# Radio-controlled recovery airboat

## Who needs it
Model boat clubs and pond owners. When a model capsizes or loses power, somebody has to wade or row out. This airboat drives out and pushes the model back to shore. It lifts nothing.

## Market
- 5,000 a year; a middle-priced hobby product.

## Pushing
- At least 2 N of push; the pushing front carries 2.5 N at its middle.
- Holds a 400 mm model lying broadside. A hull 60 mm wide must not slip through.
- Reaches 100 mm above the water; lower edge at most 10 mm above it.
- Steers while standing still against its load.
- With 1 N pressing down on one end of the front, the deck edge stays dry.
- Takes a 1 m/s bump on a corner.

## Size and water
- Fits a carrying box of 550 × 520 × 220 mm inside.
- At most 1.0 kg ready to run.
- Works in 30 mm of fresh or pool water, with spray and 5 m/s of wind.
- Stays afloat when holed.

## Power and radio
- Takes the packs that members own: six-cell NiMH, 7.2 V, 1,100 mAh, 96 × 34 × 20 mm, XT30 plug.
- Runs 0.16 h at a mean 48 W.
- Packs change without opening the dry space for the electronics.
- 2.4 GHz control.

## Safety
- 10 N from a hand on the side of the propeller guard must not push it into the blades.
- Motor stops when the signal is lost.
- A blocked propeller must not burn anything out.
- Power can be cut by hand from outside, clear of the propeller.

## Maker
A hobby maker with assembly benches, a small machine shop and a tool room. Regular suppliers cover plastics, rubber, foam, sheet metal, castings, wire and tube, springs, finishing, electronics and packaging.

---

## What a 2 N push asks of a 1 kg boat

The push is small, but it acts high up. An air propeller sits some 85 mm above the water, while the stranded boat resists at the surface. The front must also be much wider than a hull that stays light. So the load cases are:

- 2.5 N on the front, at its middle or between two bars;
- 1 N down on its end, which is 0.23 N·m of heel;
- bow-down trim at full thrust;
- a 1 m/s bump on a corner.

## Layout: a narrow hull behind a wide front

| Question | Chosen | Alternative | Why it loses |
|---|---|---|---|
| Front | Open grille, 456 × 125 mm | Solid plate of that size | In 5 m/s of wind: 15 Pa × 0.057 m² × 1.2 = 1.0 N, half the required push. The grille's bars catch about 0.14 N |
| Width | 175 mm boat with outrigger floats | Hull as wide as the front | Shell mass grows from about 0.3 to 0.7 kg; the boat passes 1 kg |
| Stability | Two floats, centred 167 mm out | No floats | 0.23 N·m heels the hull about 12°; the deck edge drops 19 mm and has 14 mm |
| Propeller | 138 mm, direct drive | 180 mm, geared | Adds 42 mm to a 190 mm height; the box allows 220 |
| Frame | Thin brass tube | Solid 4 mm brass rod | 3.9 m at 107 g/m is 0.42 kg, against 0.13 kg in tube; over 1 kg in all |

The hull's bottom is 163 mm wide over its rounded chines and stays flat to x 360, measured from the stern. At 840 g, 840 cm³ over about 390 × 163 mm gives 13 mm; with the 1.5 mm strakes the draught is about 14.5 mm. At rest the floats' sloping undersides dip into the water, by about 4 mm at the tail and hardly at all in front. When one is pressed in, its 28 × 140 mm waterplane doubles the roll stiffness, and the heel falls to about 6°.

## The grille and its frame

Nine uprights at 56.5 mm leave gaps of 52.5 mm. The plane leans back 5°, square to push tubes that follow the foredeck. The lower rail's underside is 18.6 mm above the strakes, at most 5 mm above the water, and less as the bow trims down.

Most tubes are 4 mm brass with 0.35 mm walls. With 2.5 N in the middle of a rail's bay, 2.5 × 56.5 / 4 = 35 N·mm on a section modulus of 3.4 mm³ gives 10 MPa. The two long push tubes have 0.5 mm walls, since they also carry the floats. Two diagonals and a strut hold the grille's top. Four P-clips fasten the frame to blind bosses in the foredeck.

## Thrust, and keeping the guard off the blades

A 380 motor gives 0.025 N·m at 12,000 rpm, or 31 W. An ideal 138 mm propeller would make 3.3 N of that; at 0.7 of ideal it is 2.3 N. The motor's own bushes carry the propeller. The propeller stands ahead of the motor, so the can and its clip-on heat sink lie in the slipstream.

The thrust acts 78.5 mm above the stand's feet. Its 0.18 N·m over screws 24 mm apart loads each pair with 7.5 N.

The guard has two hoops joined by 13 ties, with a clear band outside. The nearest cable tie is 6.4 mm outside the blade tips. Glass-filled nylon keeps the movement under a hand's 10 N below half of that gap, by estimate.

## Steering in the slipstream

Two air rudders stand behind the propeller and work at zero boat speed. The slipstream is about 16 m/s, or 154 Pa. On both rudders, 0.0094 m² at 22 mm behind the hinges asks for about 32 N·mm. The servo is rated at 100 N·mm; through a 9 mm horn and an 11 mm tiller it gives at least 120 N·mm. Its 45° becomes 35° at the rudders.

The pushrod is cranked down 4 mm to pass under the propeller. A tie bar moves the port rudder.

## Spray, power and a blocked propeller

The cockpit is open astern and its floor falls 1° aft. The electronics sit in the hull under a raised box, whose lid is held by four pairs of magnets. They pull an estimated 43 N, against 11 N from the foam seal and 1.6 N of lid and pack. A rubber bellows seals the pushrod and a bung seals the motor leads.

The pack is strapped on top of the lid and plugs into a socket bonded there. That plug is also the isolator, about 145 mm ahead of the blades. Under the lid, the red lead passes a 10 A fuse, and both leads run in a slack loop to the receiver. The motor leads follow the cockpit floor and climb inside the stand's starboard leg.

The receiver and speed controller share one potted board. It limits a blocked motor to 9 A and cuts it after half a second. The fuse is for short circuits. A pull-down holds the motor off when the radio module is silent. The aerial sits high on the box's front wall, about 20 mm above the water.

## Pieces at 5,000 a year

| Pieces | Material | Process | What it asks of the shape |
|---|---|---|---|
| Hull, deck, lid with its rails, steps, rudders, servo tray, receiver case | ABS | Injection moulding | Even walls and draft; the deck's sideways holes are drilled |
| Guard frames, stand, mount, propeller | PA6-GF30 | Injection moulding | Guard split in two so that its ties draw straight |
| Rudder brackets, tie bar | Acetal | Moulding, then reaming | 0.2 mm a side left in the eyes |
| 27 frame tubes | Brass C260 | Sawn, notched, soldered in a jig | Notches 0.1 mm over the mating tube |
| Hub, spinner nut | Aluminium 6061-T6 | Turning | Hub flats milled |
| Heat sink | Aluminium 5052-H32 | Blanked and formed | One thickness |
| Guard band | PET | Die cut, rolled | Flat blank |
| Floats | Closed-cell foam | Moulding | Parted in the middle plane |
| Flotation slabs, lid seal | Foam | Die cutting | Flat outlines |
| Bellows, bung | EPDM | Moulding | Must stretch off the core |
| Pushrod | Stainless 304 | Wire bending | Two bends, one rolled thread |
| Float sleeves | Silicone hose | Sawn | Bore 0.5 mm under the tube |
| Receiver board | FR4 | Etched, parts placed | Flat outline, two holes for the case's pegs |

Motor, servo, pack, plugs, fuse, magnets, clips, clevis and screws are bought.

## Assembly and service

1. Glue foam and servo tray into the open hull; tape in the potted receiver.
2. Glue on the deck, with the bow foam already under it. Its lip laps the hull's rim by 4 mm.
3. Screw on the lower rudder brackets, stand and motor, then fit heat sink, hub and propeller. Lower the guard over them.
4. Fit pushrod, rudders and upper brackets; lock the pushrod at neutral through the hatch, then add the tie bar.
5. Solder and wash the frame away from the plastics, then clip it on. Push on floats and sleeves.
6. Plug the lid's leads into the receiver and close the lid. Plug in the pack last.

The propeller's nut comes off with any 2 mm pin through its cross hole. A failed receiver is replaced whole, through the hatch.

## Check against the brief

- **Push 2 N:** 2.3 N calculated at the propeller; to be tested. The drag of motor, stand and rudders in the slipstream still has to be taken off. If under 2 N is left, the propeller must grow.
- **2.5 N on the front:** met by the tubes, not shown for the clips, whose grip has to be measured; halfway up, 2.5 × 29.5 × 55.5 / 85 = 48 N·mm puts 14 MPa into the middle upright, and each of the four clips has to grip against 0.6 N.
- **400 mm model, 60 mm hull:** met; 456 mm wide, 52.5 mm gaps.
- **Reach above water:** met; over 120 mm at the top, at most 5 mm at the lower edge.
- **Steering at standstill:** torque met; turning to be tested.
- **1 N on one end:** about 6° calculated; the deck edge drops 87.5 × sin 6° = 9 mm and sinks about 2 mm more, of its 14 mm; to be tested. Water then reaches the cockpit's aft corner, which drains.
- **1 m/s bump:** to be tested; the solder sees an estimated 33 MPa, and tin-silver joints shear at roughly 30 to 40 MPa. The corner joints need more solder area, or the grille's corners soft bumpers. A full-speed crash will bend the grille.
- **Box:** met; 479 × 456 × 190 mm.
- **Mass:** 840 g estimated; to be weighed.
- **30 mm of water:** met; about 20 mm at the bow under full push.
- **Pool water:** not shown; chlorine can attack the hard-drawn brass, aluminium and 304, so they need a soak test and perhaps a coating.
- **Spray and 5 m/s of wind:** to be tested.
- **Afloat when holed:** to be tested. Slabs and floats give 0.53 litres; the pieces other than the nearly neutral ABS shell weigh about 0.55 kg in air, and at least 0.05 kg less under water, since pack and brass displace that much.
- **Packs, changed with the dry space shut:** met.
- **0.16 h:** 1.1 Ah / 6.6 A = 0.167 h, with almost no reserve; to be tested. A pack that gives 4% under its rating misses it, and at this current NiMH usually does. The buyer must be asked for a lower mean power or a larger pack; no answer is in yet.
- **2.4 GHz control, signal loss, blocked propeller:** to be tested.
- **10 N on the guard:** to be tested.
- **Power cut from outside:** met.
- **Middle price:** not costed; pieces, tools and bench time have to be priced before release.

Two more weak spots stay open. Full thrust against a load trims the bow down nearly 2°, more than the floor's 1°, so spray stays in the cockpit until the throttle is released; the floor must fall by more than 2°, or its front end needs drains. Four eyes with 0.1 mm of play on a 17 mm arm leave the port rudder about 1.3° loose; if that spoils the turning, the eyes need a closer fit. The guard protects the blades' rim, but the arch at its front leaves an opening 67 mm wide and over 100 mm high, so a hand can still get in from ahead. That I don't accept, nor the wide gaps in the rear hoop: keeping fingers off the blades is missed, and the boat can't be released until both ends of the guard are closed. The model doesn't have the screens for this. Three things have to be worked out:

- how fine the screens must be for their distance from the blades, also between the two top spokes in front, which stand over 80 mm apart at the hoop;
- how the pushrod and the motor leads pass through them;
- how the rear screen closes below the motor, since the guard is lowered over it.

The 2 N push must be measured with both ends closed, since that takes some of the 0.3 N in hand.

design.py (build123d, millimetres) builds the pieces and their assembly, and ends with product, the parts list, where each made piece names the folder of its shop programs. Its other words: bodies: what moves as one, the first standing still; joins: how the copies of a body hold; joints: a tree, each at 0 in the pose drawn; flexible: thin and springy; loops: pins that close a linkage; cables: drawn only; order: each copy with the way it comes from, and how far; show: about six seconds of the product at work; bends: pressed aside as the other moves; carries: the load of its use; yearly: how many are made in a year; spec: the ratings, loads, sizes and flows of such a product; drives: what moves each axis; tools: tool points with their payload; balances: it walks, flies, swims or balances. Part 1 of 3:

FILE: design.py
"""Radio-controlled airboat with a brass push grille and two outrigger floats.

x runs forward from the stern, y to port, z up from the strakes.
"""
from functools import cache
from math import asin, atan, cos, degrees, pi, radians, sin, tan

from build123d import *


UP = (Align.CENTER, Align.CENTER, Align.MIN)
DOWN = (Align.CENTER, Align.CENTER, Align.MAX)
SIDES = (-1, 1)  # starboard, port
DRAFT = 1
RUN_PLAY, GLUE_PLAY = 0.3, 0.2  # on the diameter, between mouldings

# Screws for plastics, 2.2 mm
TAP_D, PILOT_D, CLEAR_D, BOSS_D = 2.2, 1.7, 2.5, 4.8
LONG_SCREW, SHORT_SCREW = 9.5, 6.5
PILOT_DEPTH = 8

# Deck
LENGTH, BEAM, WALL = 428, 175, 1.4
CORNER_R, RIM_R, RIM_DRAFT = 7, 3, 1.5
GUNWALE_Z, SHEER_X, SHEER_ANGLE, SHEER_R = 28, 222, 5, 400
SKIRT_Z, SKIRT_X, SKIRT_BOW_Z = 22, 240, 36.5
COCKPIT_END, COCKPIT_HALF, COCKPIT_DRAFT = 294, 78, 8
FLOOR_Z, FLOOR_FALL = 17.5, 1  # at the stern; the floor falls aft by more than the boat trims by the bow
SEAT_Z, WIRE_CLIP_Z = 20.5, 19.3  # level seats on the floor, for cage, stand and rudders and for the wire clip
SEAM_LAP, SEAM_LIP, SEAM_LEAD = 4, 1.2, 0.6  # the lip that is glued inside the hull's rim
SEAM_RIB_X, SEAM_RIB_T, SEAM_RIB_H = range(30, 415, 48), 1, 3  # ribs that hold the rim against the lip
BOX_X, BOX_L, BOX_W, BOX_BASE_Z, BOX_Z, BOX_R, BOX_DRAFT = 212, 104, 75, 19, 43.5, 3.5, 2
HATCH_L, HATCH_W, HATCH_CORNER, HATCH_LEAD = 92, 60, 14, 0.8
MAGNET_D, MAGNET_H, MAGNET_PITCH = 8, 2, (84.6, 55.6)  # 43 N in all, against 11 N of seal and 1.6 N of lid and pack
ROD_PORT_D, LEAD_PORT_D = 7, 14  # the motor's plug, 13 over its corners, passes the lead port
WIRE_PORT = (-8, 31.5)  # y, z
LEAD_D, LEAD_PITCH = 1.9, 3.6  # 0.75 mm2
BUNG_D, BUNG_LIP, BUNG_BORE, SQUEEZE = 17, 1.4, 1.6, 0.2
SPRUE_D, SPRUE_POINT = 3.8, (272, 0, WIRE_CLIP_Z - PILOT_DEPTH - 1)  # the sprue's stub under the floor
STEP_X, STEP_Z, STEP_L, STEP_W, STEP_T, STEP_PEGS, PEG_D = 240, 31.5, 28, 15, 2.6, 18, 2

# Hull
STRAKES, STRAKE_H, STRAKE_PITCH, STRAKE_W, STRAKE_X = 5, 1.5, 32, 4, 17
HULL_HALF, HULL_FLARE, CHINE_R = 81.6, 3, 4
TRANSOM_X, TRANSOM_RAKE = 9.6, 13
STEM_X, STEM_Z = 423, 34
RAKE_X = 360  # a bow this full carries the frame nearly level, with its bottom rail at the surface
HULL_FLOOR_Z = STRAKE_H + WALL
HULL_SPRUE_X = 220
FENCE_T, FENCE_H = 1.1, 2  # round the servo tray and the receiver
FOAM_T, FOAM_R = 10, 4
SIDE_FOAM, STERN_FOAM, BOW_FOAM = (84, 34), (120, 48), (36, 150)
SIDE_FOAM_X, SIDE_FOAM_Y, STERN_FOAM_X, STERN_FOAM_Y, BOW_FOAM_U = 198, 59, 88, 3, -53

# Lid and pack
LID_X, LID_L, LID_W, LID_T = 210, 120, 82, 1.6
SEAL_T, SEAL_GAP, SEAL_W = 3, 2, 3.2  # soft EPDM foam, 10 kPa at this squeeze
SEAL_OUTSIDE = (BOX_L - 2.2, BOX_W - 2.2, BOX_R)
SEAL_INSIDE = (SEAL_OUTSIDE[0] - 2 * SEAL_W, SEAL_OUTSIDE[1] - 2 * SEAL_W, 1)
LID_Z = BOX_Z + SEAL_GAP
LID_TOP = LID_Z + LID_T
RAIL_Y, RAIL_D, RAIL_H, RAIL_SOCKET_H = 35, 3.2, 16, 3
RAIL_FEET, RAIL_HEADS = (155, 189, 208), (153, 183, 200)
LUG_X, LUG_Y, LUG_L = 248.5, 19, 17
LIP_PLAY, LIP_T, LIP_H, LIP_LEAD = 0.3, 1.9, 6.5, (1.2, 3)  # with the hatch's own lead-in it finds its place from 2 mm aside
WELL_X, WELL_H, WELL_WALL = 245, 4, 1.3  # the collar that holds the pack's socket
HOLDER_AT, HOLDER_L, HOLDER_W, HOLDER_H = (220, 15), 14, 7, 16  # the fuse's holder hangs under the lid, mouth down
FUSE_BODY, FUSE_BLADE, FUSE_PITCH = (10.9, 3.8, 8.8), (2.8, 0.8, 7.5), 8.1  # mini blade fuse, ISO 8820-3 type F
PACK_X, PACK_L, PACK_W, PACK_H, PACK_R, PAD_T = 189, 96, 34, 20, 7.5, 2
STRAP_X, STRAP_W, STRAP_T = 191.5, 12, 0.8

# Cage
HOOP_R, HOOP_D, HOOP_Z, LEG_LEAN = 78, 4, 105, 2.5
FRONT_HOOP_X, REAR_HOOP_X = 102, 40
ARCH_X, ARCH_R, ARCH_D, ARCH_Z = 137, 35, 3.2, 100
SPOKE_D, TIE_ROOT_D, TIE_TIP_D, TIE_SOCKET = 2.2, 3, 1.9, 3.6
TIE_POINT_D, FUNNEL_D, FUNNEL_L = 0.9, 3.1, 0.8  # a tie finds its socket from 1.1 mm aside
TIE_ANGLES, TIE_HEIGHTS = (24, 48, 73), (98, 68, 39)
SPOKE_ANGLES, SPOKE_HEIGHTS = (34, 74), (81, 48)
CROSSBAR_X, CROSSBAR_Z, CROSSBAR_D = 19, 137, 3
REAR_SPOKE_ANGLE, REAR_SPOKE_Y, REAR_STAY_Z = 11, 21.5, 94
FOOT_T, FOOT_W, FOOT_REACH, CAGE_GATE = 2.5, 6.4, 7, (1.4, 3.4)
BAND_T, BAND_W, BAND_END_Z, BAND_HOLE_D, BAND_HOLE_PITCH = 0.5, 64, 30, 3.2, 6.4
BAND_X = (FRONT_HOOP_X + REAR_HOOP_X) / 2
CABLE_TIE_X = (46, 96)

# Propeller drive
AXIS_Z, PROP_D = 99, 138
PROP_PITCH = 75
MOTOR_X, MOTOR_D, MOTOR_L, MOTOR_BOSS_D, MOTOR_BOSS_H, MOTOR_HOLES = 74, 27.7, 38, 10, 2.5, 17  # 380 can
TERMINAL_L, TERMINAL_PITCH = 5, 20
TERMINAL_X = MOTOR_X - MOTOR_L - TERMINAL_L
CAPACITOR_LIFT, CAPACITOR_LEG_D = 6, 0.6  # the disc stands above the turning end of the shaft
SHAFT_D, SHAFT_L, SHAFT_FLAT = 2.3, 13.5, 0.3
STAND_X, STAND_L, STAND_HALF, STAND_TAPER, STAND_SPLAY = 64, 43, 47, 4, 7.5
STAND_WALL, STAND_FLANGE, STAND_TOE, GUSSET_H = 1.7, 5.5, 68, 18
STAND_SCREWS = (24, 116)
MOUNT_L, MOUNT_T, EAR_X, EAR_Y = 16, 2.5, 66, 22
CRADLE_R, CRADLE_RELIEF = 14, 1.3  # relieved for the band of the heat sink
SINK_X, SINK_L, SINK_W, SINK_T, SINK_CORNER = 25, 32, 56, 0.8, 1
SINK_BAND_X, SINK_BAND_L, SINK_WRAP, SINK_FLAT, SINK_BEND_R = 46, 9.5, 120, 1.2, 1  # round the armature, ahead of the can's vents
SINK_R = MOTOR_D / 2 - 0.03
SINK_PRELOAD = 6  # degrees over the whole band, 50 MPa
HUB_X, HUB_D, HUB_L, HUB_FLANGE_D, HUB_FLANGE_T = 77.5, 10, 10.5, 13, 2
PROP_BORE, PROP_FLATS, SEAT_PLAY, SEAT_L, FLATS_START = 6, 5.2, 0.1, 7, 0.3  # the propeller slips on, and two flats drive it
SEAT_D, SEAT_FLATS = PROP_BORE - SEAT_PLAY, PROP_FLATS - SEAT_PLAY
STUD_D, STUD_L, STUD_RUN_OUT, HUB_BORE_L, SET_SCREW_X = 5, 17, 2, 10.5, 4.2
PROP_X, PROP_HUB_D, PROP_HUB_L = HUB_X + HUB_L, 13, 10
# radius, chord, thickness
BLADE = ((4.5, 9, 3.6), (12, 13.5, 3), (22, 19.5, 2.6), (34, 21, 2.2), (48, 18.5, 1.9), (60, 14.5, 1.6), (66, 11, 1.4), (PROP_D / 2, 6.5, 1.2))
# along the chord and across it, in parts of chord and thickness
AEROFOIL = ((0, -0.35), (0.3, -0.35), (0.46, -0.27), (0.5, 0), (0.44, 0.35), (0.2, 0.65), (-0.15, 0.6), (-0.44, 0.3), (-0.5, 0), (-0.46, -0.25), (-0.3, -0.35))
SPINNER_D, SPINNER_L, SPINNER_THREAD_L, SPINNER_BORE_L, TOMMY_X, TOMMY_D = 12, 16, 7.5, 9.5, 12.5, 2
SPINNER_NOSE_R = SPINNER_D / 2

# Steering
RUDDER_X, RUDDER_Y, RUDDER_Z, RUDDER_H, RUDDER_CHORD, RUDDER_T = 11, 38, 25, 108, 46, 2
RUDDER_CUT = (17, 34)
SPINE_D, PIVOT_D, END_FLOAT, BRACKET_T, BRACKET_W = 4.2, 3, 0.5, 3, 7
EYE_PLAY, EYE_STOCK = 0.1, 0.2  # in the eyes of brackets and tie bar, and what is left a side to ream them
PIVOT_CLIP, CONNECTOR_CLIP = (2.3, 6, 0.6), (1.5, 4, 0.4)  # DIN 6799: groove, outside, thickness
GROOVE_PLAY, CLIP_FLOAT, PIVOT_HEAD = 0.05, 0.3, 1.3
BRACKET_REACH = CROSSBAR_X - RUDDER_X
UPPER_SEAT_Z = CROSSBAR_Z + 2.5
PIVOT_CLIP_Z = (SEAT_Z - CLIP_FLOAT - PIVOT_CLIP[2], UPPER_SEAT_Z + BRACKET_T + END_FLOAT)  # beyond each bracket
TIE_BAR_ARM, TIE_BAR_T, SPIGOT_D, SPIGOT_PILOT = 17, 2, 4.4, 7.2
TIE_BAR_SEAT = RUDDER_H + 0.4
SPIGOT_TOP = TIE_BAR_SEAT + TIE_BAR_T + RUN_PLAY
TILLER, TILLER_ROOT, HORN, ARM_T, LINK_PIN_D, LINK_HOLE_D = 11, 7, 9, 1.6, 1.5, 1.7
ROD_Y, ROD_Z, ROD_D = TILLER - RUDDER_Y, 32.5, 1.8
TILLER_Z, CRANK_X, CRANK_R = 28.5, (105, 119), 4  # the pushrod is cranked down to pass under the propeller
CONNECTOR_D, CONNECTOR_H, CONNECTOR_HOLE_Z, CONNECTOR_PIN_D = 5, 6, 2.1, 2  # the screw-lock connector on the horn
CONNECTOR_Z = ROD_Z - CONNECTOR_HOLE_Z
HORN_Z = CONNECTOR_Z - 0.1 - ARM_T / 2
CONNECTOR_CLIP_Z = HORN_Z - ARM_T / 2 - 0.1 - CONNECTOR_CLIP[2]
BELLOWS_Y = ROD_Y + 0.7  # the middle of the pushrod's sideways swing
# length astern of the box's wall, and outer radius, of each fold
BELLOWS_FOLDS = ((1.4, 5.6), (2.8, 5.6), (5.2, 7), (7.8, 5.6), (10.4, 7), (13.2, 4.6), (15, 4.8), (19.5, 2.9), (23, 2.8))
BELLOWS_WALL, BELLOWS_LIP_D = 1, 1.6  # the greased pushrod slides in the lip
CLEVIS_L, CLEVIS_SLOT, CLEVIS_GRIP, ROD_THREAD_L, NUT_H = 18, 9, 6, 9, 1.6
SERVO_X, SERVO_Y, SERVO_TRAVEL = 191, ROD_Y + HORN, 45
SERVO_L, SERVO_W, SERVO_H, SERVO_HOLES, SERVO_OFFSET, SERVO_LUG_Z = 23, 12, 24, 28, 5.5, 15  # micro servo
SERVO_Z, SERVO_LEAD_Z = HULL_FLOOR_Z + 0.3, 4  # the lead leaves the front end face, under the lug
TRAY_L, TRAY_W, TRAY_WALL, SERVO_PLAY = 35.4, 16, 1.4, 0.4
TRAY_H = SERVO_Z + SERVO_LUG_Z - HULL_FLOOR_Z
TRAY_AT = (SERVO_X - SERVO_OFFSET, SERVO_Y, HULL_FLOOR_Z)
PUSHROD_X = RUDDER_X + CLEVIS_L - CLEVIS_GRIP
PUSHROD_L = SERVO_X + CONNECTOR_D - PUSHROD_X

# Receiver and speed controller
CASE_X, CASE_Y, CASE_L, CASE_W, CASE_H, CASE_WALL, TAPE_T = 233, -18.5, 56, 36, 12, 1.2, 0.8
BOARD_L, BOARD_W, BOARD_R, BOARD_T, BOARD_SEAT = 52, 32, 1.5, 1.6, 3.5
BOARD_HOLES, BOARD_HOLE_D = ((-22.5, 11.5), (22.5, -11.5)), 2.5
POTTING_H = BOARD_SEAT + BOARD_T + 6.5  # over all but the sockets
SOCKET_PROPS = ((9, 5.5), (-7, 5.5))  # posts that take the push of the plugs
CASE_Z = HULL_FLOOR_Z + TAPE_T
BOARD_Z = CASE_Z + BOARD_SEAT
# place on the board, housing length, width and height, poles, pitch, how far their row lies off the middle, hole
SOCKETS = {
    "Pack": ((18, 10.5), 10.2, 5.2, 10.7, 2, 5, 0, 1.8),  # XT30
    "Motor": ((-1.8, 10.5), 11.9, 5.3, 10.7, 3, 3.5, 0, 1.8),  # MR30 with its middle pole free: neither half mates with the pack
    "Servo": ((-14.3, 10.5), 9, 8.4, 14.5, 3, 2, 1.2, 1),  # JST JWPF, a sealed header that is made to be potted
}
SERVO_PEG, SERVO_PEG_D = (4.05, -0.3), 1.15  # the hole for the JWPF header's keying peg
PLUG_H, PLUG_GRIP, SOCKET_PIN_L = 8, 0.04, 3.1
WELL_FLOOR = LID_T + WELL_H - SOCKETS["Pack"][3]  # from the lid's underside
RADIO_AT, COAX_AT = (-17, -6.8), (-23, -6.8)  # on the board: the module, and its socket for the aerial
AERIAL_Y, AERIAL_Z, AERIAL_L, AERIAL_H, AERIAL_T = -12, 35, 35, 9, 0.2  # high on the box's front wall, over the gunwale and clear of the pack

# Push frame: u forward along the push tubes, w up along the uprights
TUBE_D, BRACE_D, SOLDER_GAP, NOTCH_EAR = 4, 3.2, 0.05, 1
TUBE_WALL, PUSH_TUBE_WALL = 0.35, 0.5  # hard drawn
# A solder fillet: height over the face of the tube that runs through, and thickness along that tube and across it
SOLDER_ROWS = ((-2, 3, 0.3), (0, 2, 0.35), (1, 0.8, 0.3), (2.5, 0.15, 0.15))
GRILLE_X, GRILLE_PITCH, GRILLE_BAYS, GRILLE_TOP, GRILLE_BOTTOM = 439, 56.5, 8, 90, -31
GRILLE_HALF = GRILLE_PITCH * GRILLE_BAYS / 2
PUSH_L, CENTRE_L, CROSS_U, CROSS_END = 162, 113, (-118, -36), 198
NODE_U, STRUT_U, DIAGONAL_W, STRUT_W = -70, -64, 87, 85
STRINGER_Y, BRACE_Y = 151, 146
CLIP_L, CLIP_T, CLIP_BORE, CLIP_REACH, CLIP_PAD = 10, 1.2, 3.85, 8, 1.3
CLIP_AXIS = TUBE_D / 2 + CLIP_T
TUBE_LIFT = CLIP_PAD + CLIP_AXIS
CLIPS = ((-135, -GRILLE_PITCH), (-135, GRILLE_PITCH), (-105, 0), (-85, 0))
WIRE_CLIP = (84, -35)
FLOAT_T, FLOAT_R = 28, 4
FLOAT_Y = STRINGER_Y + TUBE_D / 2 + FLOAT_T / 2
# u, w and corner radius
FLOAT_OUTLINE = ((-189, -25.5, 3), (-123, 19, 32), (-3, 12.5, 6), (-14, -19, 30), (-50, -33, 45))
SLEEVE_D, SLEEVE_WALL, SLEEVE_L = 6.5, 1.5, 21


def slope(angle):
    return tan(radians(angle))


def sheer_z(x):
    return GUNWALE_Z + max(x - SHEER_X, 0) * slope(SHEER_ANGLE)


def floor_z(x):
    return FLOOR_Z + x * slope(FLOOR_FALL)


FLOOR = Plane(Pos(0, 0, FLOOR_Z) * Rot(0, -FLOOR_FALL, 0))
FRAME = Pos(GRILLE_X, 0, sheer_z(GRILLE_X) + TUBE_LIFT / cos(radians(SHEER_ANGLE))) * Rot(0, -SHEER_ANGLE, 0)
CLIP_SCREWS = [FRAME * Pos(u, y - CLIP_REACH, -CLIP_AXIS) for u, y in CLIPS]
LEG_Y = HOOP_R / cos(radians(LEG_LEAN)) - (HOOP_Z - SEAT_Z) * slope(LEG_LEAN)
CAGE_SCREWS = [(x, side * y) for x, y in ((REAR_HOOP_X - FOOT_REACH, LEG_Y), (FRONT_HOOP_X + FOOT_REACH, LEG_Y), (ARCH_X + FOOT_REACH, ARCH_R)) for side in SIDES]
STAND_POINTS = [(STAND_X + end * STAND_SCREWS[0] / 2, side * STAND_SCREWS[1] / 2) for end in SIDES for side in SIDES]
BRACKET_POINTS = [(CROSSBAR_X, side * RUDDER_Y) for side in SIDES]
WIRE_CLIP_SCREW = (WIRE_CLIP[0], WIRE_CLIP[1] + CLIP_REACH)
SERVO_POINTS = [(SERVO_X - SERVO_OFFSET + end * SERVO_HOLES / 2, SERVO_Y) for end in SIDES]
MAGNET_POINTS = [(BOX_X + end * MAGNET_PITCH[0] / 2, side * MAGNET_PITCH[1] / 2) for end in SIDES for side in SIDES]
STEP_Y = BOX_W / 2 - (STEP_Z - BOX_BASE_Z) * slope(BOX_DRAFT)


def rear_wall_x(z):
    return BOX_X - BOX_L / 2 + (z - BOX_BASE_Z) * slope(BOX_DRAFT)


WALL_BUNG = Pos(rear_wall_x(WIRE_PORT[1]), *WIRE_PORT) * Rot(0, BOX_DRAFT - 90, 0)
AERIAL = Pos(2 * BOX_X - rear_wall_x(AERIAL_Z + WALL) - WALL, AERIAL_Y, AERIAL_Z) * Rot(0, -BOX_DRAFT - 90, 0)


def rod(a, b, d, end_d=None):
    """A round bar from a to b, tapered if it has an end diameter."""
    a, b = Vector(a), Vector(b)
    plane = Plane(a, z_dir=b - a)
    if end_d:
        return Solid.make_cone(d / 2, end_d / 2, (b - a).length, plane)
    return Solid.make_cylinder(d / 2, (b - a).length, plane)


def boss(x, y, root, tip, d=BOSS_D):
    """An upright drafted boss, d across at its tip."""
    return rod((x, y, root), (x, y, tip), d + 2 * abs(tip - root) * slope(DRAFT), d)


def pilot(x, y, mouth, floor):
    """A cored hole for a screw that cuts its own thread, with a lead-in."""
    way = 1 if floor > mouth else -1
    return rod((x, y, mouth), (x, y, floor), PILOT_D) + rod((x, y, mouth), (x, y, mouth + way * 0.3), PILOT_D + 0.6, PILOT_D)


# ---------------------------------------------------------------- hull and deck


@cache
def below_sheer(inset):
    with BuildPart() as part:
        with BuildSketch(Plane.XZ) as side:
            end = LENGTH + 60
            Polygon((-60, -40), (end, -40), (end, sheer_z(end) - inset), (SHEER_X, GUNWALE_Z - inset), (-60, GUNWALE_Z - inset), align=None)
            fillet(side.vertices().sort_by_distance((SHEER_X, GUNWALE_Z))[0], SHEER_R)
        extrude(amount=BEAM, both=True)
    return part.part


@cache
def cockpit(grow):
    """The well in the deck. It is open at the stern, where it drains."""
    with BuildPart() as part:
        with BuildSketch(FLOOR.offset(-grow)):
            with Locations((COCKPIT_END + grow, 0)):
                RectangleRounded(COCKPIT_END + 80, 2 * (COCKPIT_HALF + grow), 7 + grow, align=(Align.MAX, Align.CENTER))
        extrude(amount=40, taper=-COCKPIT_DRAFT)
        fillet(part.faces().sort_by(Axis.Z)[0].edges(), 1 + grow)
    return part.part


@cache
def deck_body(inset):
    """The deck's outside, or with the wall as inset the room under it."""
    below = 12
    half = BEAM / 2 + below * slope(RIM_DRAFT) - inset
    with BuildPart() as part:
        with BuildSketch(Plane.XY.offset(SKIRT_Z - below)):
            with Locations((LENGTH / 2, 0)):
                RectangleRounded(LENGTH - BEAM + 2 * half, 2 * half, CORNER_R - inset)
        extrude(amount=50, taper=RIM_DRAFT)
        add(below_sheer(inset), mode=Mode.INTERSECT)
        top = [edge for edge in part.edges() if edge.bounding_box().min.Z > SKIRT_Z]
        knees = [edge for edge in top if abs(edge.center().Y) < 1 and abs(edge.center().X - SHEER_X) < LENGTH / 4]
        fillet([edge for edge in top if edge not in knees], RIM_R - inset)
        add(cockpit(inset), mode=Mode.SUBTRACT)
        with BuildSketch(Plane.XY.offset(BOX_BASE_Z - inset)):
            with Locations((BOX_X, 0)):
                RectangleRounded(BOX_L - 2 * inset, BOX_W - 2 * inset, BOX_R - inset)
        extrude(amount=BOX_Z - BOX_BASE_Z, taper=BOX_DRAFT)
        # a plinth under each foot of the motor stand
        toe, heel = STAND_TOE + 1, STAND_HALF - STAND_FLANGE - 1
        with BuildSketch(Plane.XY.offset(FLOOR_Z - inset)):
            with Locations(*[(STAND_X, side * (toe + heel) / 2) for side in SIDES]):
                RectangleRounded(STAND_L + 2 - 2 * inset, toe - heel - 2 * inset, 4 - inset)
        extrude(amount=SEAT_Z - FLOOR_Z, taper=COCKPIT_DRAFT)
    return part.part


@cache
def below_skirt():
    with BuildPart() as part:
        with BuildSketch(Plane.XZ):
            end = LENGTH + 60
            rise = (SKIRT_BOW_Z - SKIRT_Z) / (LENGTH - SKIRT_X)
            Polygon((-60, -40), (end, -40), (end, SKIRT_Z + rise * (end - SKIRT_X)), (SKIRT_X, SKIRT_Z), (-60, SKIRT_Z), align=None)
        extrude(amount=BEAM, both=True)
        add(cockpit(WALL), mode=Mode.SUBTRACT)
    return part.part


def hatch_outline(inset=0):
    with BuildSketch() as outline:
        with Locations((BOX_X, 0)):
            Rectangle(HATCH_L - 2 * inset, HATCH_W - 2 * inset)
        chamfer(outline.vertices(), HATCH_CORNER - inset * 0.6)
    return outline.sketch


def deck_holes():
    """Holes that are drilled after moulding: mouth, direction, diameter, depth."""
    holes = [(Vector(rear_wall_x(ROD_Z), BELLOWS_Y, ROD_Z), Vector(1, 0, 0), ROD_PORT_D, 4), (WALL_BUNG.position, -Plane(WALL_BUNG).z_dir, LEAD_PORT_D, 6)]
    holes += [(Vector(STEP_X + end * STEP_PEGS / 2, side * STEP_Y, STEP_Z), Vector(0, -side, 0), PEG_D + GLUE_PLAY, 3) for end in SIDES for side in SIDES]
    holes += [(place.position, -Plane(place).z_dir, PILOT_D, PILOT_DEPTH) for place in CLIP_SCREWS]
    return holes


def rim_y(x):
    return HULL_HALF + (sheer_z(x) - WALL) * slope(HULL_FLARE)


def seam_lip():
    """Hangs under the deck all round, and is glued inside the hull's rim like a tapered plug."""
    # The hull's flare gives it its draft and draws it tight as it goes in
    inset, low = WALL + GLUE_PLAY / 2, floor_z(TRANSOM_X) - WALL - SEAM_LAP
    with BuildPart() as transom:
        add(hull_body(inset))
        split(bisect_by=Plane.XY.offset(low))
        chamfer(transom.faces().sort_by(Axis.Z)[0].edges(), SEAM_LEAD)
        split(bisect_by=Plane((TRANSOM_X + 0.5, 0, low), z_dir=(-1, 0, slope(DRAFT))))
    with BuildPart() as part:
        add(hull_body(inset))
        add(below_sheer(WALL + SEAM_LAP), mode=Mode.SUBTRACT)
        foot = [face for face in part.faces() if face.normal_at().Z < -0.9]
        chamfer([edge for edge in part.edges() if sum(edge in face.edges() for face in foot) == 1], SEAM_LEAD)
        add(transom.part)
        add(below_sheer(WALL / 2), mode=Mode.INTERSECT)
        add(cockpit(WALL / 2), mode=Mode.SUBTRACT)
        with BuildSketch(Plane.XY.offset(SKIRT_Z)) as room:
            ends = [(x, rim_y(x) - inset - SEAM_LIP - 0.1) for x in (COCKPIT_END - 1, STEM_X - inset - SEAM_LIP + 0.4)]
            Polygon(*[(x, -y) for x, y in ends], *ends[::-1], align=None)
            fillet(room.vertices(), SEAM_LIP)
        extrude(amount=BOX_Z, taper=DRAFT / 2, mode=Mode.SUBTRACT)
    return part.part


def seam_ribs():
    """They stand between skirt and hull, lead the rim in and keep it from bowing out while the glue sets."""
    with BuildPart() as part:
        for x in SEAM_RIB_X:
            inner, outer, top = rim_y(x) + GLUE_PLAY / 2, BEAM / 2 - WALL, sheer_z(x) - WALL
            with BuildSketch(Plane.YZ.offset(x)):
                Polygon((inner, top + 0.3), (inner, top - SEAM_RIB_H / 2), (inner + SEAM_RIB_H / 2, top - SEAM_RIB_H), (outer + 0.2, top - SEAM_RIB_H), (outer + 0.2, top - 0.6), (outer - 1, top + 0.3), align=None)
                mirror(about=Plane.YZ)
            extrude(amount=SEAM_RIB_T / 2, both=True)
    return part.part


def floor_seats():
    """Level pads on the sloping floor, each as x, y, length, width and height."""
    hoops = [(x, side * (LEG_Y + 0.7), FOOT_REACH + FOOT_W, FOOT_W + 1.4, SEAT_Z) for x in (REAR_HOOP_X - FOOT_REACH / 2, FRONT_HOOP_X + FOOT_REACH / 2) for side in SIDES]
    arch = [(ARCH_X + FOOT_REACH / 2, side * ARCH_R, FOOT_REACH + FOOT_W, FOOT_W, SEAT_Z) for side in SIDES]
    brackets = [(x + 1, y, BRACKET_W + 2, BRACKET_W, SEAT_Z) for x, y in BRACKET_POINTS]
    return [*hoops, *arch, *brackets, (WIRE_CLIP[0], WIRE_CLIP[1] + CLIP_REACH / 2, CLIP_L, 2 * CLIP_REACH, WIRE_CLIP_Z)]


@cache
def deck_moulding():
    screws = [*[(x, y, SEAT_Z) for x, y in (*CAGE_SCREWS, *STAND_POINTS, *BRACKET_POINTS)], (*WIRE_CLIP_SCREW, WIRE_CLIP_Z)]
    with BuildPart() as part:
        add(deck_body(0))
        add(deck_body(WALL), mode=Mode.SUBTRACT)
        add(below_skirt(), mode=Mode.SUBTRACT)
        add([seam_lip(), seam_ribs()])
        for x, y, length, width, z in floor_seats():
            with BuildSketch(Plane.XY.offset(z)), Locations((x, y)):
                RectangleRounded(length, width, 1)
            extrude(amount=floor_z(x) - WALL / 2 - z, taper=-2 * DRAFT)
        # blind screw bosses keep the deck tight
        add([boss(x, y, z - WALL / 2, z - PILOT_DEPTH - 1) for x, y, z in screws])
        for place in CLIP_SCREWS:
            x, y, z = (place * Pos(0, 0, -PILOT_DEPTH * 0.7)).position
            add(boss(x, y, sheer_z(x) - WALL / 2, place.position.Z - PILOT_DEPTH - WALL, 2 * TAP_D))
        add(boss(*SPRUE_POINT[:2], floor_z(SPRUE_POINT[0]) - WALL / 2, SPRUE_POINT[2], SPRUE_D))
        add([boss(x, y, BOX_Z - 0.5, BOX_Z - MAGNET_H - 1.2, MAGNET_D + 2.4) for x, y in MAGNET_POINTS])
        # stops that clock the lower rudder brackets
        with Locations(*[(x + BRACKET_W / 2 + 0.7, y, SEAT_Z) for x, y in BRACKET_POINTS]):
            Box(1.2, BRACKET_W - 2, 1.5, align=UP)
        # pads under the frame's clips
        with BuildSketch(*[Plane(place * Pos(0, CLIP_REACH / 2 - 1, -CLIP_PAD - 0.3)) for place in CLIP_SCREWS]):
            RectangleRounded(CLIP_L + 1.5, 2 * CLIP_REACH + 1.5, 2)
        extrude(amount=CLIP_PAD + 0.3, taper=12)
        add([pilot(x, y, z, z - PILOT_DEPTH) for x, y, z in screws], mode=Mode.SUBTRACT)
        with BuildSketch(Plane.XY.offset(BOX_Z)):
            add(hatch_outline())
        extrude(amount=-WALL - 0.1, mode=Mode.SUBTRACT)
        chamfer(part.faces().filter_by(Plane.XY).sort_by(Axis.Z)[-1].inner_wires()[0].edges(), HATCH_LEAD)
        with Locations(*[(x, y, BOX_Z) for x, y in MAGNET_POINTS]):
            Cylinder((MAGNET_D + GLUE_PLAY) / 2, MAGNET_H, align=DOWN, mode=Mode.SUBTRACT)
    return part.part


def make_deck():
    with BuildPart() as part:
        add(deck_moulding())
        add([rod(at - way, at + way * depth, d) for at, way, d, depth in deck_holes()], mode=Mode.SUBTRACT)
    return part.part


@cache
def hull_body(inset):
    """The hull's outside, or with the wall as inset the room in it; both run on above the rim."""
    bottom, top = STRAKE_H + inset, 60
    with BuildPart() as part:
        with BuildSketch(Plane.XZ) as side:
            with BuildLine():
                heel, stem = (TRANSOM_X + inset * 0.8, bottom), (STEM_X - inset, STEM_Z + inset * 0.6)
                TangentArc((RAKE_X, bottom), stem, tangent=(1, 0))
                Polyline(stem, (stem[0] + (top - stem[1]) * slope(HULL_FLARE), top), (heel[0] - (top - bottom) * slope(TRANSOM_RAKE), top), heel, (RAKE_X, bottom))
            make_face()
            fillet([side.vertices().sort_by_distance(corner)[0] for corner in (heel, stem)], CHINE_R + 1 - inset)
        extrude(amount=BEAM, both=True)
        with BuildSketch(Plane.YZ.offset(-20)):
            half = HULL_HALF - inset
            Trapezoid(2 * (half + 70 * slope(HULL_FLARE)), 70, 90 - HULL_FLARE, rotation=180, align=(Align.CENTER, Align.MAX))
        extrude(amount=LENGTH + 40, mode=Mode.INTERSECT)
        fillet([e for e in part.edges() if abs(e.center().Y) > half - 1 and e.center().Z < top - 1], CHINE_R - inset)
    return part.part


@cache
def above_hull():
    """All that lies above the hull's rim, which follows the underside of the deck."""
    with BuildPart() as part:
        with Locations((LENGTH / 2, 0, 0)):
            Box(LENGTH + 100, BEAM + 100, 100, align=UP)
        add(below_sheer(WALL), mode=Mode.SUBTRACT)
        add(cockpit(WALL))
    return part.part


def make_hull_bottom():
    with BuildPart() as part:
        add(hull_body(0))
        add([hull_body(WALL), above_hull()], mode=Mode.SUBTRACT)
        # strakes keep the flat bottom on course and lead the melt
        with BuildSketch(Plane.XY.offset(STRAKE_H)):
            with Locations((STRAKE_X, 0)), GridLocations(0, STRAKE_PITCH, 1, STRAKES):
                SlotOverall(RAKE_X - 1 - STRAKE_X, STRAKE_W, align=(Align.MIN, Align.CENTER))
        extrude(amount=-STRAKE_H, taper=20)
        add(rod((HULL_SPRUE_X, 0, STRAKE_H), (HULL_SPRUE_X, 0, 0), 8, 6.4))  # the sprue's pad
        # fences that place the servo tray and the receiver; the tray's front one serves both
        tray_x, tray_y = TRAY_L / 2 + (GLUE_PLAY + FENCE_T) / 2, TRAY_W - SERVO_W / 2 + (GLUE_PLAY + FENCE_T) / 2
        with BuildSketch(Plane.XY.offset(HULL_FLOOR_Z)):
            with Locations(TRAY_AT[:2]):
                with GridLocations(2 * tray_x, 0, 2, 1):
                    Rectangle(FENCE_T, SERVO_W)
                with Locations((0, -tray_y)):
                    Rectangle(TRAY_L - 6, FENCE_T)
            with Locations((CASE_X, CASE_Y)):
                with Locations(((CASE_L + FENCE_T + RUN_PLAY) / 2, 0)):
                    Rectangle(FENCE_T, SERVO_W)
                with GridLocations(0, CASE_W + FENCE_T + RUN_PLAY, 1, 2):
                    Rectangle(30, FENCE_T)
        extrude(amount=FENCE_H, taper=2 * DRAFT)
    return part.part


def foam_slab(size):
    with BuildPart() as part:
        with BuildSketch():
            RectangleRounded(*size, FOAM_R)
        extrude(amount=FOAM_T)
    return part.part


def make_side_foam():
    return foam_slab(SIDE_FOAM)


def make_stern_foam():
    return foam_slab(STERN_FOAM)


def make_bow_foam():
    return foam_slab(BOW_FOAM)


def make_step():
    with BuildPart() as part:
        with BuildSketch() as plan:
            Trapezoid(STEP_L, STEP_W, 84, align=(Align.CENTER, Align.MIN))
            fillet(plan.vertices().group_by(Axis.Y)[-1], 2.5)
        extrude(amount=STEP_T / 2, both=True)
        add([rod((end * STEP_PEGS / 2, -2.5, 0), (end * STEP_PEGS / 2, 0, 0), PEG_D) for end in SIDES])
    return part.part


# ---------------------------------------------------------------- lid and pack


def socket_well():
    _, length, width, height, *_ = SOCKETS["Pack"]
    with BuildPart() as part:
        with BuildSketch(Plane.XY.offset(WELL_FLOOR)), Locations((WELL_X, 0)):
            Rectangle(width + GLUE_PLAY, length + GLUE_PLAY)
        extrude(amount=height - 0.3, taper=-DRAFT / 2)
        extrude(part.faces().sort_by(Axis.Z)[-1], amount=0.3, taper=-45)
    return part.part


def make_lid():
    sockets = [(x, side * RAIL_Y) for x in RAIL_FEET for side in SIDES]
    with BuildPart() as part:
        with BuildSketch():
            with Locations((LID_X, 0)):
                RectangleRounded(LID_L, LID_W, 2.5)
        extrude(amount=LID_T + 1.2, taper=2)
        with BuildSketch(Plane.XY.offset(LID_T)):
            with Locations((LID_X, 0)):
                RectangleRounded(LID_L - 4, LID_W - 4, 1)
        extrude(amount=2, taper=-10, mode=Mode.SUBTRACT)
        with BuildSketch(Plane.XY.offset(LID_T)):
            with Locations(*[(LUG_X, side * LUG_Y) for side in SIDES]):
                RectangleRounded(LUG_L, 2, 0.6)
        extrude(amount=2.8, taper=3)
        add([boss(x, y, LID_T, LID_T + RAIL_SOCKET_H, RAIL_D + 2.2) for x, y in sockets])
        add([rod((x, y, LID_T), (x, y, 10), RAIL_D + GLUE_PLAY) for x, y in sockets], mode=Mode.SUBTRACT)
        # the lip that enters the hatch, the magnets' cups and the fuse holder's fence
        with BuildSketch():
            add(hatch_outline(LIP_PLAY))
        extrude(amount=LIP_LEAD[1] - LIP_H, taper=DRAFT)
        extrude(part.faces().sort_by(Axis.Z)[0], amount=LIP_LEAD[1], taper=degrees(atan(LIP_LEAD[0] / LIP_LEAD[1])))
        with BuildSketch():
            add(hatch_outline(LIP_PLAY + LIP_T))
        extrude(amount=-LIP_H, taper=-DRAFT / 2, mode=Mode.SUBTRACT)
        add([boss(x, y, 0, -SEAL_GAP, MAGNET_D + 2.2) for x, y in MAGNET_POINTS])
        with Locations(*[(x, y, -SEAL_GAP) for x, y in MAGNET_POINTS]):
            Cylinder((MAGNET_D + GLUE_PLAY) / 2, MAGNET_H, align=UP, mode=Mode.SUBTRACT)
        with BuildSketch(), Locations(HOLDER_AT):
            with GridLocations(0, HOLDER_W + GLUE_PLAY + FENCE_T, 1, 2):
                Rectangle(HOLDER_L - 2, FENCE_T)
            with GridLocations(HOLDER_L + GLUE_PLAY + FENCE_T, 0, 2, 1):
                Rectangle(FENCE_T, HOLDER_W - 2)
        extrude(amount=-FENCE_H, taper=2 * DRAFT)
        # the pack's socket is bonded into a well, which seals it; its solder cups pass the floor
        _, length, width, *_, hole = SOCKETS["Pack"]
        for reach in (LID_T + WELL_H, WELL_FLOOR - WELL_WALL):
            with BuildSketch(), Locations((WELL_X, 0)):
                RectangleRounded(width + GLUE_PLAY + 2 * WELL_WALL, length + GLUE_PLAY + 2 * WELL_WALL, WELL_WALL)
            extrude(amount=reach, taper=DRAFT)
        add(socket_well(), mode=Mode.SUBTRACT)
        with Locations(*[(WELL_X, y, WELL_FLOOR) for y, _ in socket_pins("Pack")]):
            Cylinder(hole / 2 + 0.3, WELL_WALL, align=DOWN, mode=Mode.SUBTRACT)
    return part.part


def make_lid_seal():
    with BuildPart() as part:
        with BuildSketch():
            RectangleRounded(*SEAL_OUTSIDE)
            RectangleRounded(*SEAL_INSIDE, mode=Mode.SUBTRACT)
        extrude(amount=SEAL_T)
    return part.part


def make_lid_rail():
    knee = RAIL_SOCKET_H + 1.6
    feet, heads = [(x, 0, knee) for x in RAIL_FEET], [(x, 0, RAIL_H) for x in RAIL_HEADS]
    middle = ((RAIL_HEADS[0] + RAIL_HEADS[1]) / 2, 0, RAIL_H)
    with BuildPart() as part:
        add(rod(heads[0], heads[-1], RAIL_D))
        with Locations(heads[0], heads[-1], *feet):
            Sphere(RAIL_D / 2 + 0.15)
        add([rod(foot, head, RAIL_D - 0.2) for foot, head in zip(feet, heads)])
        add(rod(feet[0], middle, RAIL_D - 0.6))
        add([rod((x, 0, 0), (x, 0, knee), RAIL_D) for x in RAIL_FEET])
    return part.part


def make_pack():
    with BuildPart() as part:
        with BuildSketch(Plane.YZ):
            RectangleRounded(PACK_W - 1, PACK_H - 1, PACK_R - 0.5)
        extrude(amount=PACK_L / 2 - 2, both=True)
        with BuildSketch(*[Plane.YZ.offset(end * (PACK_L / 2 - 4)) for end in SIDES]):
            RectangleRounded(PACK_W, PACK_H, PACK_R)
        extrude(amount=4, both=True)
        fillet(part.edges().group_by(Axis.X)[0] + part.edges().group_by(Axis.X)[-1], 2.5)
    return part.part


def make_pack_pad():
    with BuildPart() as part:
        Box(60, 18, PAD_T + 0.5, align=UP)
    return part.part


def make_strap():
    """Over the pack, and round the top bar of each rail."""
    grip = PACK_R - 0.5
    shoulder, bar = Vector(PACK_W / 2 - PACK_R, PAD_T + PACK_H - PACK_R), Vector(RAIL_Y, RAIL_H)
    lean = atan((shoulder.Y - bar.Y) / (bar.X - shoulder.X)) + asin((grip - RAIL_D / 2) / (bar - shoulder).length)
    out = Vector(sin(lean), cos(lean))
    with BuildPart() as part:
        for grow, mode in ((STRAP_T, Mode.ADD), (0, Mode.SUBTRACT)):
            with BuildSketch(Plane.YZ):
                crown, high = shoulder + Vector(0, grip + grow), shoulder + out * (grip + grow)
                with BuildLine():
                    Polyline(crown, (0, crown.Y), (0, RAIL_H), bar, bar + out * (RAIL_D / 2 + grow), high)
                    RadiusArc(high, crown, -grip - grow)
                make_face()
                with Locations(bar):
                    Circle(RAIL_D / 2 + grow)
                mirror(about=Plane.YZ)
            extrude(amount=STRAP_W / 2, both=True, mode=mode)
    return part.part


def make_lead_bung():
    """Seals two leads in a wall, and grips them; the wall's outside lies at z = 0."""
    # It is threaded on the motor's leads before their plug is soldered on, and stays with them; the plug passes the bare port
    with BuildPart() as part:
        with BuildSketch(Plane.XZ) as section:
            with Locations((0, -WALL / 2)):
                Rectangle(BUNG_D / 2, WALL + 2 * (BUNG_LIP - SQUEEZE), align=(Align.MIN, Align.CENTER))
            fillet(section.vertices().group_by(Axis.X)[-1], 0.8)
            with Locations((LEAD_PORT_D / 2 + SQUEEZE, -WALL / 2)):
                Rectangle(BUNG_D, WALL - 2 * SQUEEZE, align=(Align.MIN, Align.CENTER), mode=Mode.SUBTRACT)
        revolve(axis=Axis.Z)
        with GridLocations(0, LEAD_PITCH, 1, 2):
            Hole(BUNG_BORE / 2)
    return part.part


def make_fuse():
    """The origin lies on the shoulder that its blades leave."""
    with BuildPart() as part:
        Box(*FUSE_BODY, align=DOWN)
        with GridLocations(FUSE_PITCH, 0, 2, 1):
            Box(*FUSE_BLADE, align=UP)
    return part.part


def make_fuse_holder():
    """The origin lies in the middle of its mouth."""
    with BuildPart() as part:
        Box(HOLDER_L, HOLDER_W, HOLDER_H, align=UP)
        fillet(part.edges().filter_by(Axis.Z), 1)
        with GridLocations(FUSE_PITCH, 0, 2, 1):
            Box(FUSE_BLADE[0], FUSE_BLADE[1] - PLUG_GRIP, FUSE_BLADE[2] + 1, align=UP, mode=Mode.SUBTRACT)
    return part.part


def make_magnet():
    with BuildPart() as part:
        Cylinder(MAGNET_D / 2, MAGNET_H, align=UP)
        chamfer(part.edges().filter_by(GeomType.CIRCLE), 0.15)
    return part.part


# ---------------------------------------------------------------- cage
# Each frame has its origin level with its feet, in the plane of its hoop.

HOOP_CENTRE, ARCH_CENTRE = HOOP_Z - SEAT_Z, ARCH_Z - SEAT_Z
HOOP_TURN = 90 + LEG_LEAN


def hoop_run(angle=None, z=None):
    """The length along the hoop from its crown, to an angle or to a height on the leg."""
    if z is None:
        return radians(angle) * HOOP_R
    knee_z = HOOP_Z + HOOP_R * cos(radians(HOOP_TURN))
    return radians(HOOP_TURN) * HOOP_R + (knee_z - z) / cos(radians(LEG_LEAN))


def on_hoop(run, out=0):
    """A place on the hoop with z pointing outward; a negative run lies to starboard."""
    turn = max(-HOOP_TURN, min(HOOP_TURN, degrees(run / HOOP_R)))
    return Pos(0, 0, HOOP_CENTRE) * Rot(-turn, 0, 0) * Pos(0, run - radians(turn) * HOOP_R, HOOP_R + out)


TIE_RUNS = sorted({side * run for side in SIDES for run in (0, *[hoop_run(a) for a in TIE_ANGLES], *[hoop_run(z=z) for z in TIE_HEIGHTS])})


def front_spokes():
    """Each spoke from the inner edge of the hoop to the outer edge of the arch."""
    reach, rim = ARCH_X - FRONT_HOOP_X, ARCH_R + ARCH_D / 2
    inner = [(rim * sin(radians(a)), ARCH_CENTRE + rim * cos(radians(a))) for a in SPOKE_ANGLES] + [(rim, z - SEAT_Z) for z in SPOKE_HEIGHTS]
    runs = [hoop_run(a) for a in SPOKE_ANGLES] + [hoop_run(z=z) for z in SPOKE_HEIGHTS]
    return [(on_hoop(side * run, -HOOP_D / 2).position, Vector(reach, side * y, z)) for side in SIDES for run, (y, z) in zip(runs, inner)]


def rear_spokes():
    reach, bar = CROSSBAR_X - REAR_HOOP_X, CROSSBAR_Z - SEAT_Z
    ends = ((hoop_run(REAR_SPOKE_ANGLE), REAR_SPOKE_Y, bar + CROSSBAR_D / 2), (hoop_run(z=REAR_STAY_Z), RUDDER_Y + BOSS_D / 2 + 0.3, bar - 3))
    return [(on_hoop(side * run, -HOOP_D / 2).position, Vector(reach, side * y, z)) for side in SIDES for run, y, z in ends]


def spoke(a, b):
    """A spoke with a short radial stub into the bar at each end."""
    flat = Vector(0, b.Y - a.Y, b.Z - a.Z).normalized()
    with BuildPart() as part:
        with BuildLine() as path:
            FilletPolyline(a - flat * 1.9, a, b, b + flat * 1.5, radius=1.4)
        with BuildSketch(Plane(path.line @ 0, z_dir=path.line % 0)):
            Circle(SPOKE_D / 2)
        sweep()
    return part.part


def bow(x, radius, centre, leg_y, lean, d):
    """A round bar bent to an upside-down U."""
    knee = (radius * cos(radians(lean)), centre - radius * sin(radians(lean)))
    toe = (leg_y + slope(lean), 1)
    with BuildPart() as part:
        with BuildLine(Plane.YZ.offset(x)) as path:
            Line((-toe[0], toe[1]), (-knee[0], knee[1]))
            ThreePointArc((-knee[0], knee[1]), (0, centre + radius), knee)
            Line(knee, toe)
        with BuildSketch(Plane(path.line @ 0, x_dir=(0.6, 0.8 * cos(radians(lean)), 0.8 * sin(radians(lean))), z_dir=path.line % 0)):
            Circle(d / 2)
        sweep()
    return part.part


def gate_pad():
    # A flat on the hoop's crown, where the runner is cut off
    with BuildPart() as part:
        with Locations((0, 0, HOOP_CENTRE + HOOP_R + HOOP_D / 2 - 0.02)):
            Box(*CAGE_GATE, 1, align=DOWN)
    return part.part


def cage_foot(x, y, way):
    """A collar round the leg, and a screw tab ahead of it or astern."""
    with BuildPart() as part:
        with BuildSketch():
            with Locations((x, y)):
                Circle(FOOT_W / 2)
            with Locations((x + way * FOOT_REACH, y)):
                Circle(FOOT_W / 2 - 0.3)
            make_hull()
        extrude(amount=FOOT_T + 1)
        split(bisect_by=Plane((x + way * FOOT_REACH, y, FOOT_T), z_dir=(way * slope(0.6), 0, 1)), keep=Keep.BOTTOM)  # draft
        add(rod((x, y, FOOT_T - 0.2), (x, y, FOOT_T + 2), FOOT_W - 0.6, HOOP_D + 0.6))
        with Locations((x + way * FOOT_REACH, y)):
            Cylinder(CLEAR_D / 2, 3 * FOOT_T, mode=Mode.SUBTRACT)
    return part.part


def make_front_cage():
    reach, span = ARCH_X - FRONT_HOOP_X, FRONT_HOOP_X - REAR_HOOP_X
    ties = [on_hoop(run).position for run in TIE_RUNS]
    with BuildPart() as part:
        add([bow(0, HOOP_R, HOOP_CENTRE, LEG_Y, LEG_LEAN, HOOP_D), gate_pad()])
        add(bow(reach, ARCH_R, ARCH_CENTRE, ARCH_R, 0, ARCH_D))
        add([spoke(a, b) for a, b in front_spokes()])
        add([rod(p, p - Vector(span - 1, 0, 0), TIE_ROOT_D, TIE_TIP_D) for p in ties])
        add([rod(p - Vector(span - 1, 0, 0), p - Vector(span, 0, 0), TIE_TIP_D, TIE_POINT_D) for p in ties])
        add([cage_foot(x, side * y, 1) for x, y in ((0, LEG_Y), (reach, ARCH_R)) for side in SIDES])
    return part.part


def make_rear_cage():
    x, bar, seat = CROSSBAR_X - REAR_HOOP_X, CROSSBAR_Z - SEAT_Z, UPPER_SEAT_Z - SEAT_Z
    ties = [on_hoop(run).position for run in TIE_RUNS]
    with BuildPart() as part:
        add([bow(0, HOOP_R, HOOP_CENTRE, LEG_Y, LEG_LEAN, HOOP_D), gate_pad()])
        add(rod((x, -RUDDER_Y, bar), (x, RUDDER_Y, bar), CROSSBAR_D))
        add([spoke(a, b) for a, b in rear_spokes()])
        for side in SIDES:
            add(cage_foot(0, side * LEG_Y, -1))
            add(rod((x, side * RUDDER_Y, seat), (x, side * RUDDER_Y, seat - PILOT_DEPTH - 1), BOSS_D + 0.6))
            with Locations((x + 1.5, side * RUDDER_Y, seat)):  # ledge and stop that clock the upper bracket
                Box(3.3, 4, 1.4, align=(Align.MIN, Align.CENTER, Align.MAX))
            with Locations((x + BRACKET_W / 2 + 0.7, side * RUDDER_Y, seat)):
                Box(1.2, 4, 1.5, align=UP)
            add(pilot(x, side * RUDDER_Y, seat, seat - PILOT_DEPTH), mode=Mode.SUBTRACT)
        add([rod(p, p + Vector(1 + TIE_SOCKET, 0, 0), HOOP_D - 0.1, HOOP_D - 0.2) for p in ties])
        # each socket: the seat of the point, the glued bore, the funnel
        bore, mouth = TIE_TIP_D + GLUE_PLAY, 1 + TIE_SOCKET
        rows = ((0, TIE_POINT_D + GLUE_PLAY), (1, bore), (mouth - FUNNEL_L, bore + 0.06), (mouth, FUNNEL_D))
        for (start, d), (end, end_d) in zip(rows, rows[1:]):
            add([rod(p + Vector(start, 0, 0), p + Vector(end, 0, 0), d, end_d) for p in ties], mode=Mode.SUBTRACT)
    return part.part

def make_cage_band():
    inner, end = HOOP_D / 2, hoop_run(z=BAND_END_Z)
    knee = radians(HOOP_TURN) * HOOP_R
    with BuildPart() as part:
        with BuildSketch(Plane.YZ):
            with BuildLine():
                faces = [[tuple(on_hoop(run, out).position)[1:] for run in (-end, -knee, 0, knee, end)] for out in (inner, inner + BAND_T)]
                for points in faces:
                    Line(*points[:2])
                    ThreePointArc(*points[1:4])
                    Line(*points[3:])
                for k in (0, -1):
                    Line(faces[0][k], faces[1][k])
            make_face()
        extrude(amount=BAND_W / 2, both=True)
        holes = [on_hoop(run, inner) * Pos(x - BAND_X, side * BAND_HOLE_PITCH / 2, 0) for run in TIE_RUNS for x in CABLE_TIE_X for side in SIDES]
        with Locations(*holes):
            Cylinder(BAND_HOLE_D / 2, 4, mode=Mode.SUBTRACT)
    return part.part


def cable_tie(x):
    """Drawn tight round the band and a tie of the cage at x; z points outward."""
    d = TIE_ROOT_D - (TIE_ROOT_D - TIE_TIP_D) * (FRONT_HOOP_X - x - 1.1) / (FRONT_HOOP_X - REAR_HOOP_X - 1)
    top, half = HOOP_D / 2 + BAND_T, (BAND_HOLE_PITCH - BAND_HOLE_D) / 2 + 0.35
    with BuildPart() as part:
        with BuildSketch(Plane.YZ):
            for grow, mode in ((0.9, Mode.ADD), (0, Mode.SUBTRACT)):
                with Locations((0, top + grow)):
                    Rectangle(2 * (half + grow), top + grow, align=(Align.CENTER, Align.MAX), mode=mode)
                Ellipse(half + grow, d / 2 + grow, mode=mode)
        extrude(amount=1.1, both=True)
        with BuildSketch(Plane.XY.offset(top + 0.5)):
            RectangleRounded(4.6, 5, 0.9)
        extrude(amount=4.2)
        fillet(part.edges().group_by(Axis.Z)[-1], 0.7)
    return part.part


def make_rear_cable_tie():
    return cable_tie(CABLE_TIE_X[0])


def make_front_cable_tie():
    return cable_tie(CABLE_TIE_X[1])


# ---------------------------------------------------------------- propeller drive


@cache
def stand_body(inset):
    """The motor stand's outside, or its room; the origin lies level with its feet."""
    height = AXIS_Z - SEAT_Z - inset
    with BuildPart() as part:
        for z in (0, height):
            with BuildSketch(Plane.XY.offset(z)):
                Rectangle(STAND_L - 2 * (inset + z * slope(STAND_TAPER)), 2 * (STAND_HALF - inset - z * slope(STAND_SPLAY)))
        loft(ruled=True)
        with Locations(Pos(0, 0, AXIS_Z - SEAT_Z) * Rot(0, 90, 0)):
            Cylinder(CRADLE_R + inset, 2 * STAND_L, mode=Mode.SUBTRACT)
            with Locations((0, 0, SINK_BAND_X + SINK_BAND_L - STAND_X + inset)):  # its step stops the heat sink
                Cylinder(CRADLE_R + CRADLE_RELIEF + inset, STAND_L, align=DOWN, mode=Mode.SUBTRACT)
    return part.part


@cache
def stand_window():
    height, half = AXIS_Z - SEAT_Z, STAND_HALF - STAND_FLANGE
    with BuildPart() as part:
        with BuildSketch(Plane.YZ) as window:
            Trapezoid(2 * half, height - STAND_FLANGE, 90 - STAND_SPLAY, align=(Align.CENTER, Align.MIN))
            with Locations((0, height)):
                Circle(CRADLE_R + STAND_FLANGE - 1, mode=Mode.SUBTRACT)
            fillet(window.vertices().group_by(Axis.Y)[-1], 3)
        extrude(amount=STAND_L, both=True)
    return part.part


def make_motor_stand():
    height = AXIS_Z - SEAT_Z
    with BuildPart() as part:
        add(stand_body(0))
        with BuildSketch():
            RectangleRounded(STAND_L - 1, 2 * STAND_TOE, 4)
        extrude(amount=FOOT_T, taper=2)
        for x in (-STAND_L / 2 + 3, STAND_L / 2 - 3):  # gussets
            for z, thick, half in ((FOOT_T, 1.7, STAND_TOE - 3), (GUSSET_H, 1.2, STAND_HALF - 4)):
                with BuildSketch(Plane.XY.offset(z)), Locations((x, 0)):
                    Rectangle(thick, 2 * half)
            loft(ruled=True)
        add([stand_body(STAND_WALL), stand_window()], mode=Mode.SUBTRACT)
        add([boss(EAR_X - STAND_X, side * EAR_Y, height - 1, height - PILOT_DEPTH - 1) for side in SIDES])
        add([pilot(EAR_X - STAND_X, side * EAR_Y, height, height - PILOT_DEPTH) for side in SIDES], mode=Mode.SUBTRACT)
        with GridLocations(*STAND_SCREWS, 2, 2):
            Cylinder(CLEAR_D / 2, 3 * FOOT_T, mode=Mode.SUBTRACT)
    return part.part


def make_motor_mount():
    """A saddle with a face plate; the origin is the middle of the motor's face."""
    outer, ear = CRADLE_R + MOUNT_T, EAR_X - MOTOR_X
    with BuildPart() as part:
        add(rod((-MOUNT_L, 0, 0), (MOUNT_T, 0, 0), 2 * outer + 0.6, 2 * outer))
        with BuildSketch():
            with Locations((ear, 0)):
                SlotOverall(2 * EAR_Y + 10, 10, rotation=90)
        extrude(amount=FOOT_T)
        split(bisect_by=Plane.XY)
        add(rod((-MOUNT_L, 0, 0), (0, 0, 0), 2 * CRADLE_R + 0.3, 2 * CRADLE_R), mode=Mode.SUBTRACT)
        with BuildSketch(Plane.YZ):
            Circle(CRADLE_R - 0.2)
        extrude(amount=MOUNT_T)
        with BuildSketch(Plane.YZ):
            Circle(MOTOR_BOSS_D / 2 + 0.1)
            with GridLocations(MOTOR_HOLES, 0, 2, 1):
                Circle(1.35)
            with GridLocations(0, MOTOR_HOLES + 1.5, 1, 2):  # cooling air
                SlotOverall(7, 3)
        extrude(amount=MOUNT_T, mode=Mode.SUBTRACT)
        with Locations(*[(ear, side * EAR_Y) for side in SIDES]):
            Cylinder(CLEAR_D / 2, 3 * FOOT_T, mode=Mode.SUBTRACT)
    return part.part


def make_motor_can():
    """Can, magnets, bushes and end bell of the 380 motor, shaft along +z."""
    r = MOTOR_D / 2
    with BuildPart() as part:
        Cylinder(r, MOTOR_L, align=DOWN)
        fillet(part.edges().filter_by(GeomType.CIRCLE), 1)
        Cylinder(MOTOR_BOSS_D / 2, MOTOR_BOSS_H, align=UP)
        with Locations((0, 0, -MOTOR_L)):
            Cylinder(4.5, 2.5, align=DOWN)
            with GridLocations(0, TERMINAL_PITCH, 1, 2):
                Box(2.8, 0.5, TERMINAL_L, align=DOWN)
        with Locations((0, 0, -3.5)):
            Cylinder(9.8, MOTOR_L - 6, align=DOWN, mode=Mode.SUBTRACT)
        Cylinder(SHAFT_D / 2 + 0.02, 3 * MOTOR_L, mode=Mode.SUBTRACT)
        with GridLocations(0, MOTOR_HOLES, 1, 2):
            Cylinder(1.25, 3.5, align=DOWN, mode=Mode.SUBTRACT)
        with GridLocations(MOTOR_HOLES + 0.5, 0, 2, 1):  # cooling air goes in at the face and out beside the brushes
            Box(2, 5, 4, align=DOWN, mode=Mode.SUBTRACT)
        with Locations((0, 0, 7.5 - MOTOR_L)):
            Box(2 * MOTOR_D, 8, 3, mode=Mode.SUBTRACT)
    return part.part


def make_motor_rotor():
    with BuildPart() as part:
        with Locations((0, 0, SHAFT_L)):
            Cylinder(SHAFT_D / 2 - 0.005, SHAFT_L + MOTOR_L + 3, align=DOWN)
        chamfer(part.edges().filter_by(GeomType.CIRCLE), 0.2)
        for d, top, length in ((5, -3.6, 3), (19, -6.5, 21), (7, -27.5, 7.9)):  # spacer, armature, commutator
            with Locations((0, 0, top)):
                Cylinder(d / 2, length, align=DOWN)
        with Locations((SHAFT_FLAT - SHAFT_D / 2, 0, SHAFT_L)):
            Box(1, SHAFT_D, 9, align=(Align.MAX, Align.CENTER, Align.MAX), mode=Mode.SUBTRACT)
    return part.part


def sink_knee():
    """y and z of the middle of the bend that turns the heat sink's band out into a wing."""
    reach, angle = SINK_R + SINK_T + SINK_BEND_R, radians(SINK_WRAP)
    return reach * sin(angle) + SINK_FLAT * cos(angle), SINK_FLAT * sin(angle) - reach * cos(angle)


def make_heat_sink():
    """Two flat wings on a band that springs round the motor's can; the origin lies on the motor's axis."""
    knee = Vector(sink_knee())
    out = Vector(sin(radians(SINK_WRAP)), -cos(radians(SINK_WRAP)))
    with BuildPart() as part:
        with BuildSketch(Plane.YZ.offset(SINK_BAND_X)):
            with BuildLine():
                for radius, bend in ((SINK_R, SINK_BEND_R + SINK_T), (SINK_R + SINK_T, SINK_BEND_R)):
                    RadiusArc((0, -radius), out * radius, -radius)
                    Line(out * radius, knee - out * bend)
                    RadiusArc(knee - out * bend, knee + (0, bend), bend)
                    Line(knee + (0, bend), knee + (SINK_FLAT, bend))
                Line((0, -SINK_R), (0, -SINK_R - SINK_T))
                Line(knee + (SINK_FLAT, SINK_BEND_R), knee + (SINK_FLAT, SINK_BEND_R + SINK_T))
            make_face()
        extrude(amount=SINK_BAND_L)
        with BuildSketch(Plane.XY.offset(knee.Y + SINK_BEND_R)):
            with Locations((SINK_X, SINK_W / 2)):
                RectangleRounded(SINK_L, SINK_W / 2 - knee.X - SINK_FLAT, SINK_CORNER, align=(Align.MIN, Align.MAX))
        extrude(amount=SINK_T)
        mirror(about=Plane.XZ)
    return part.part
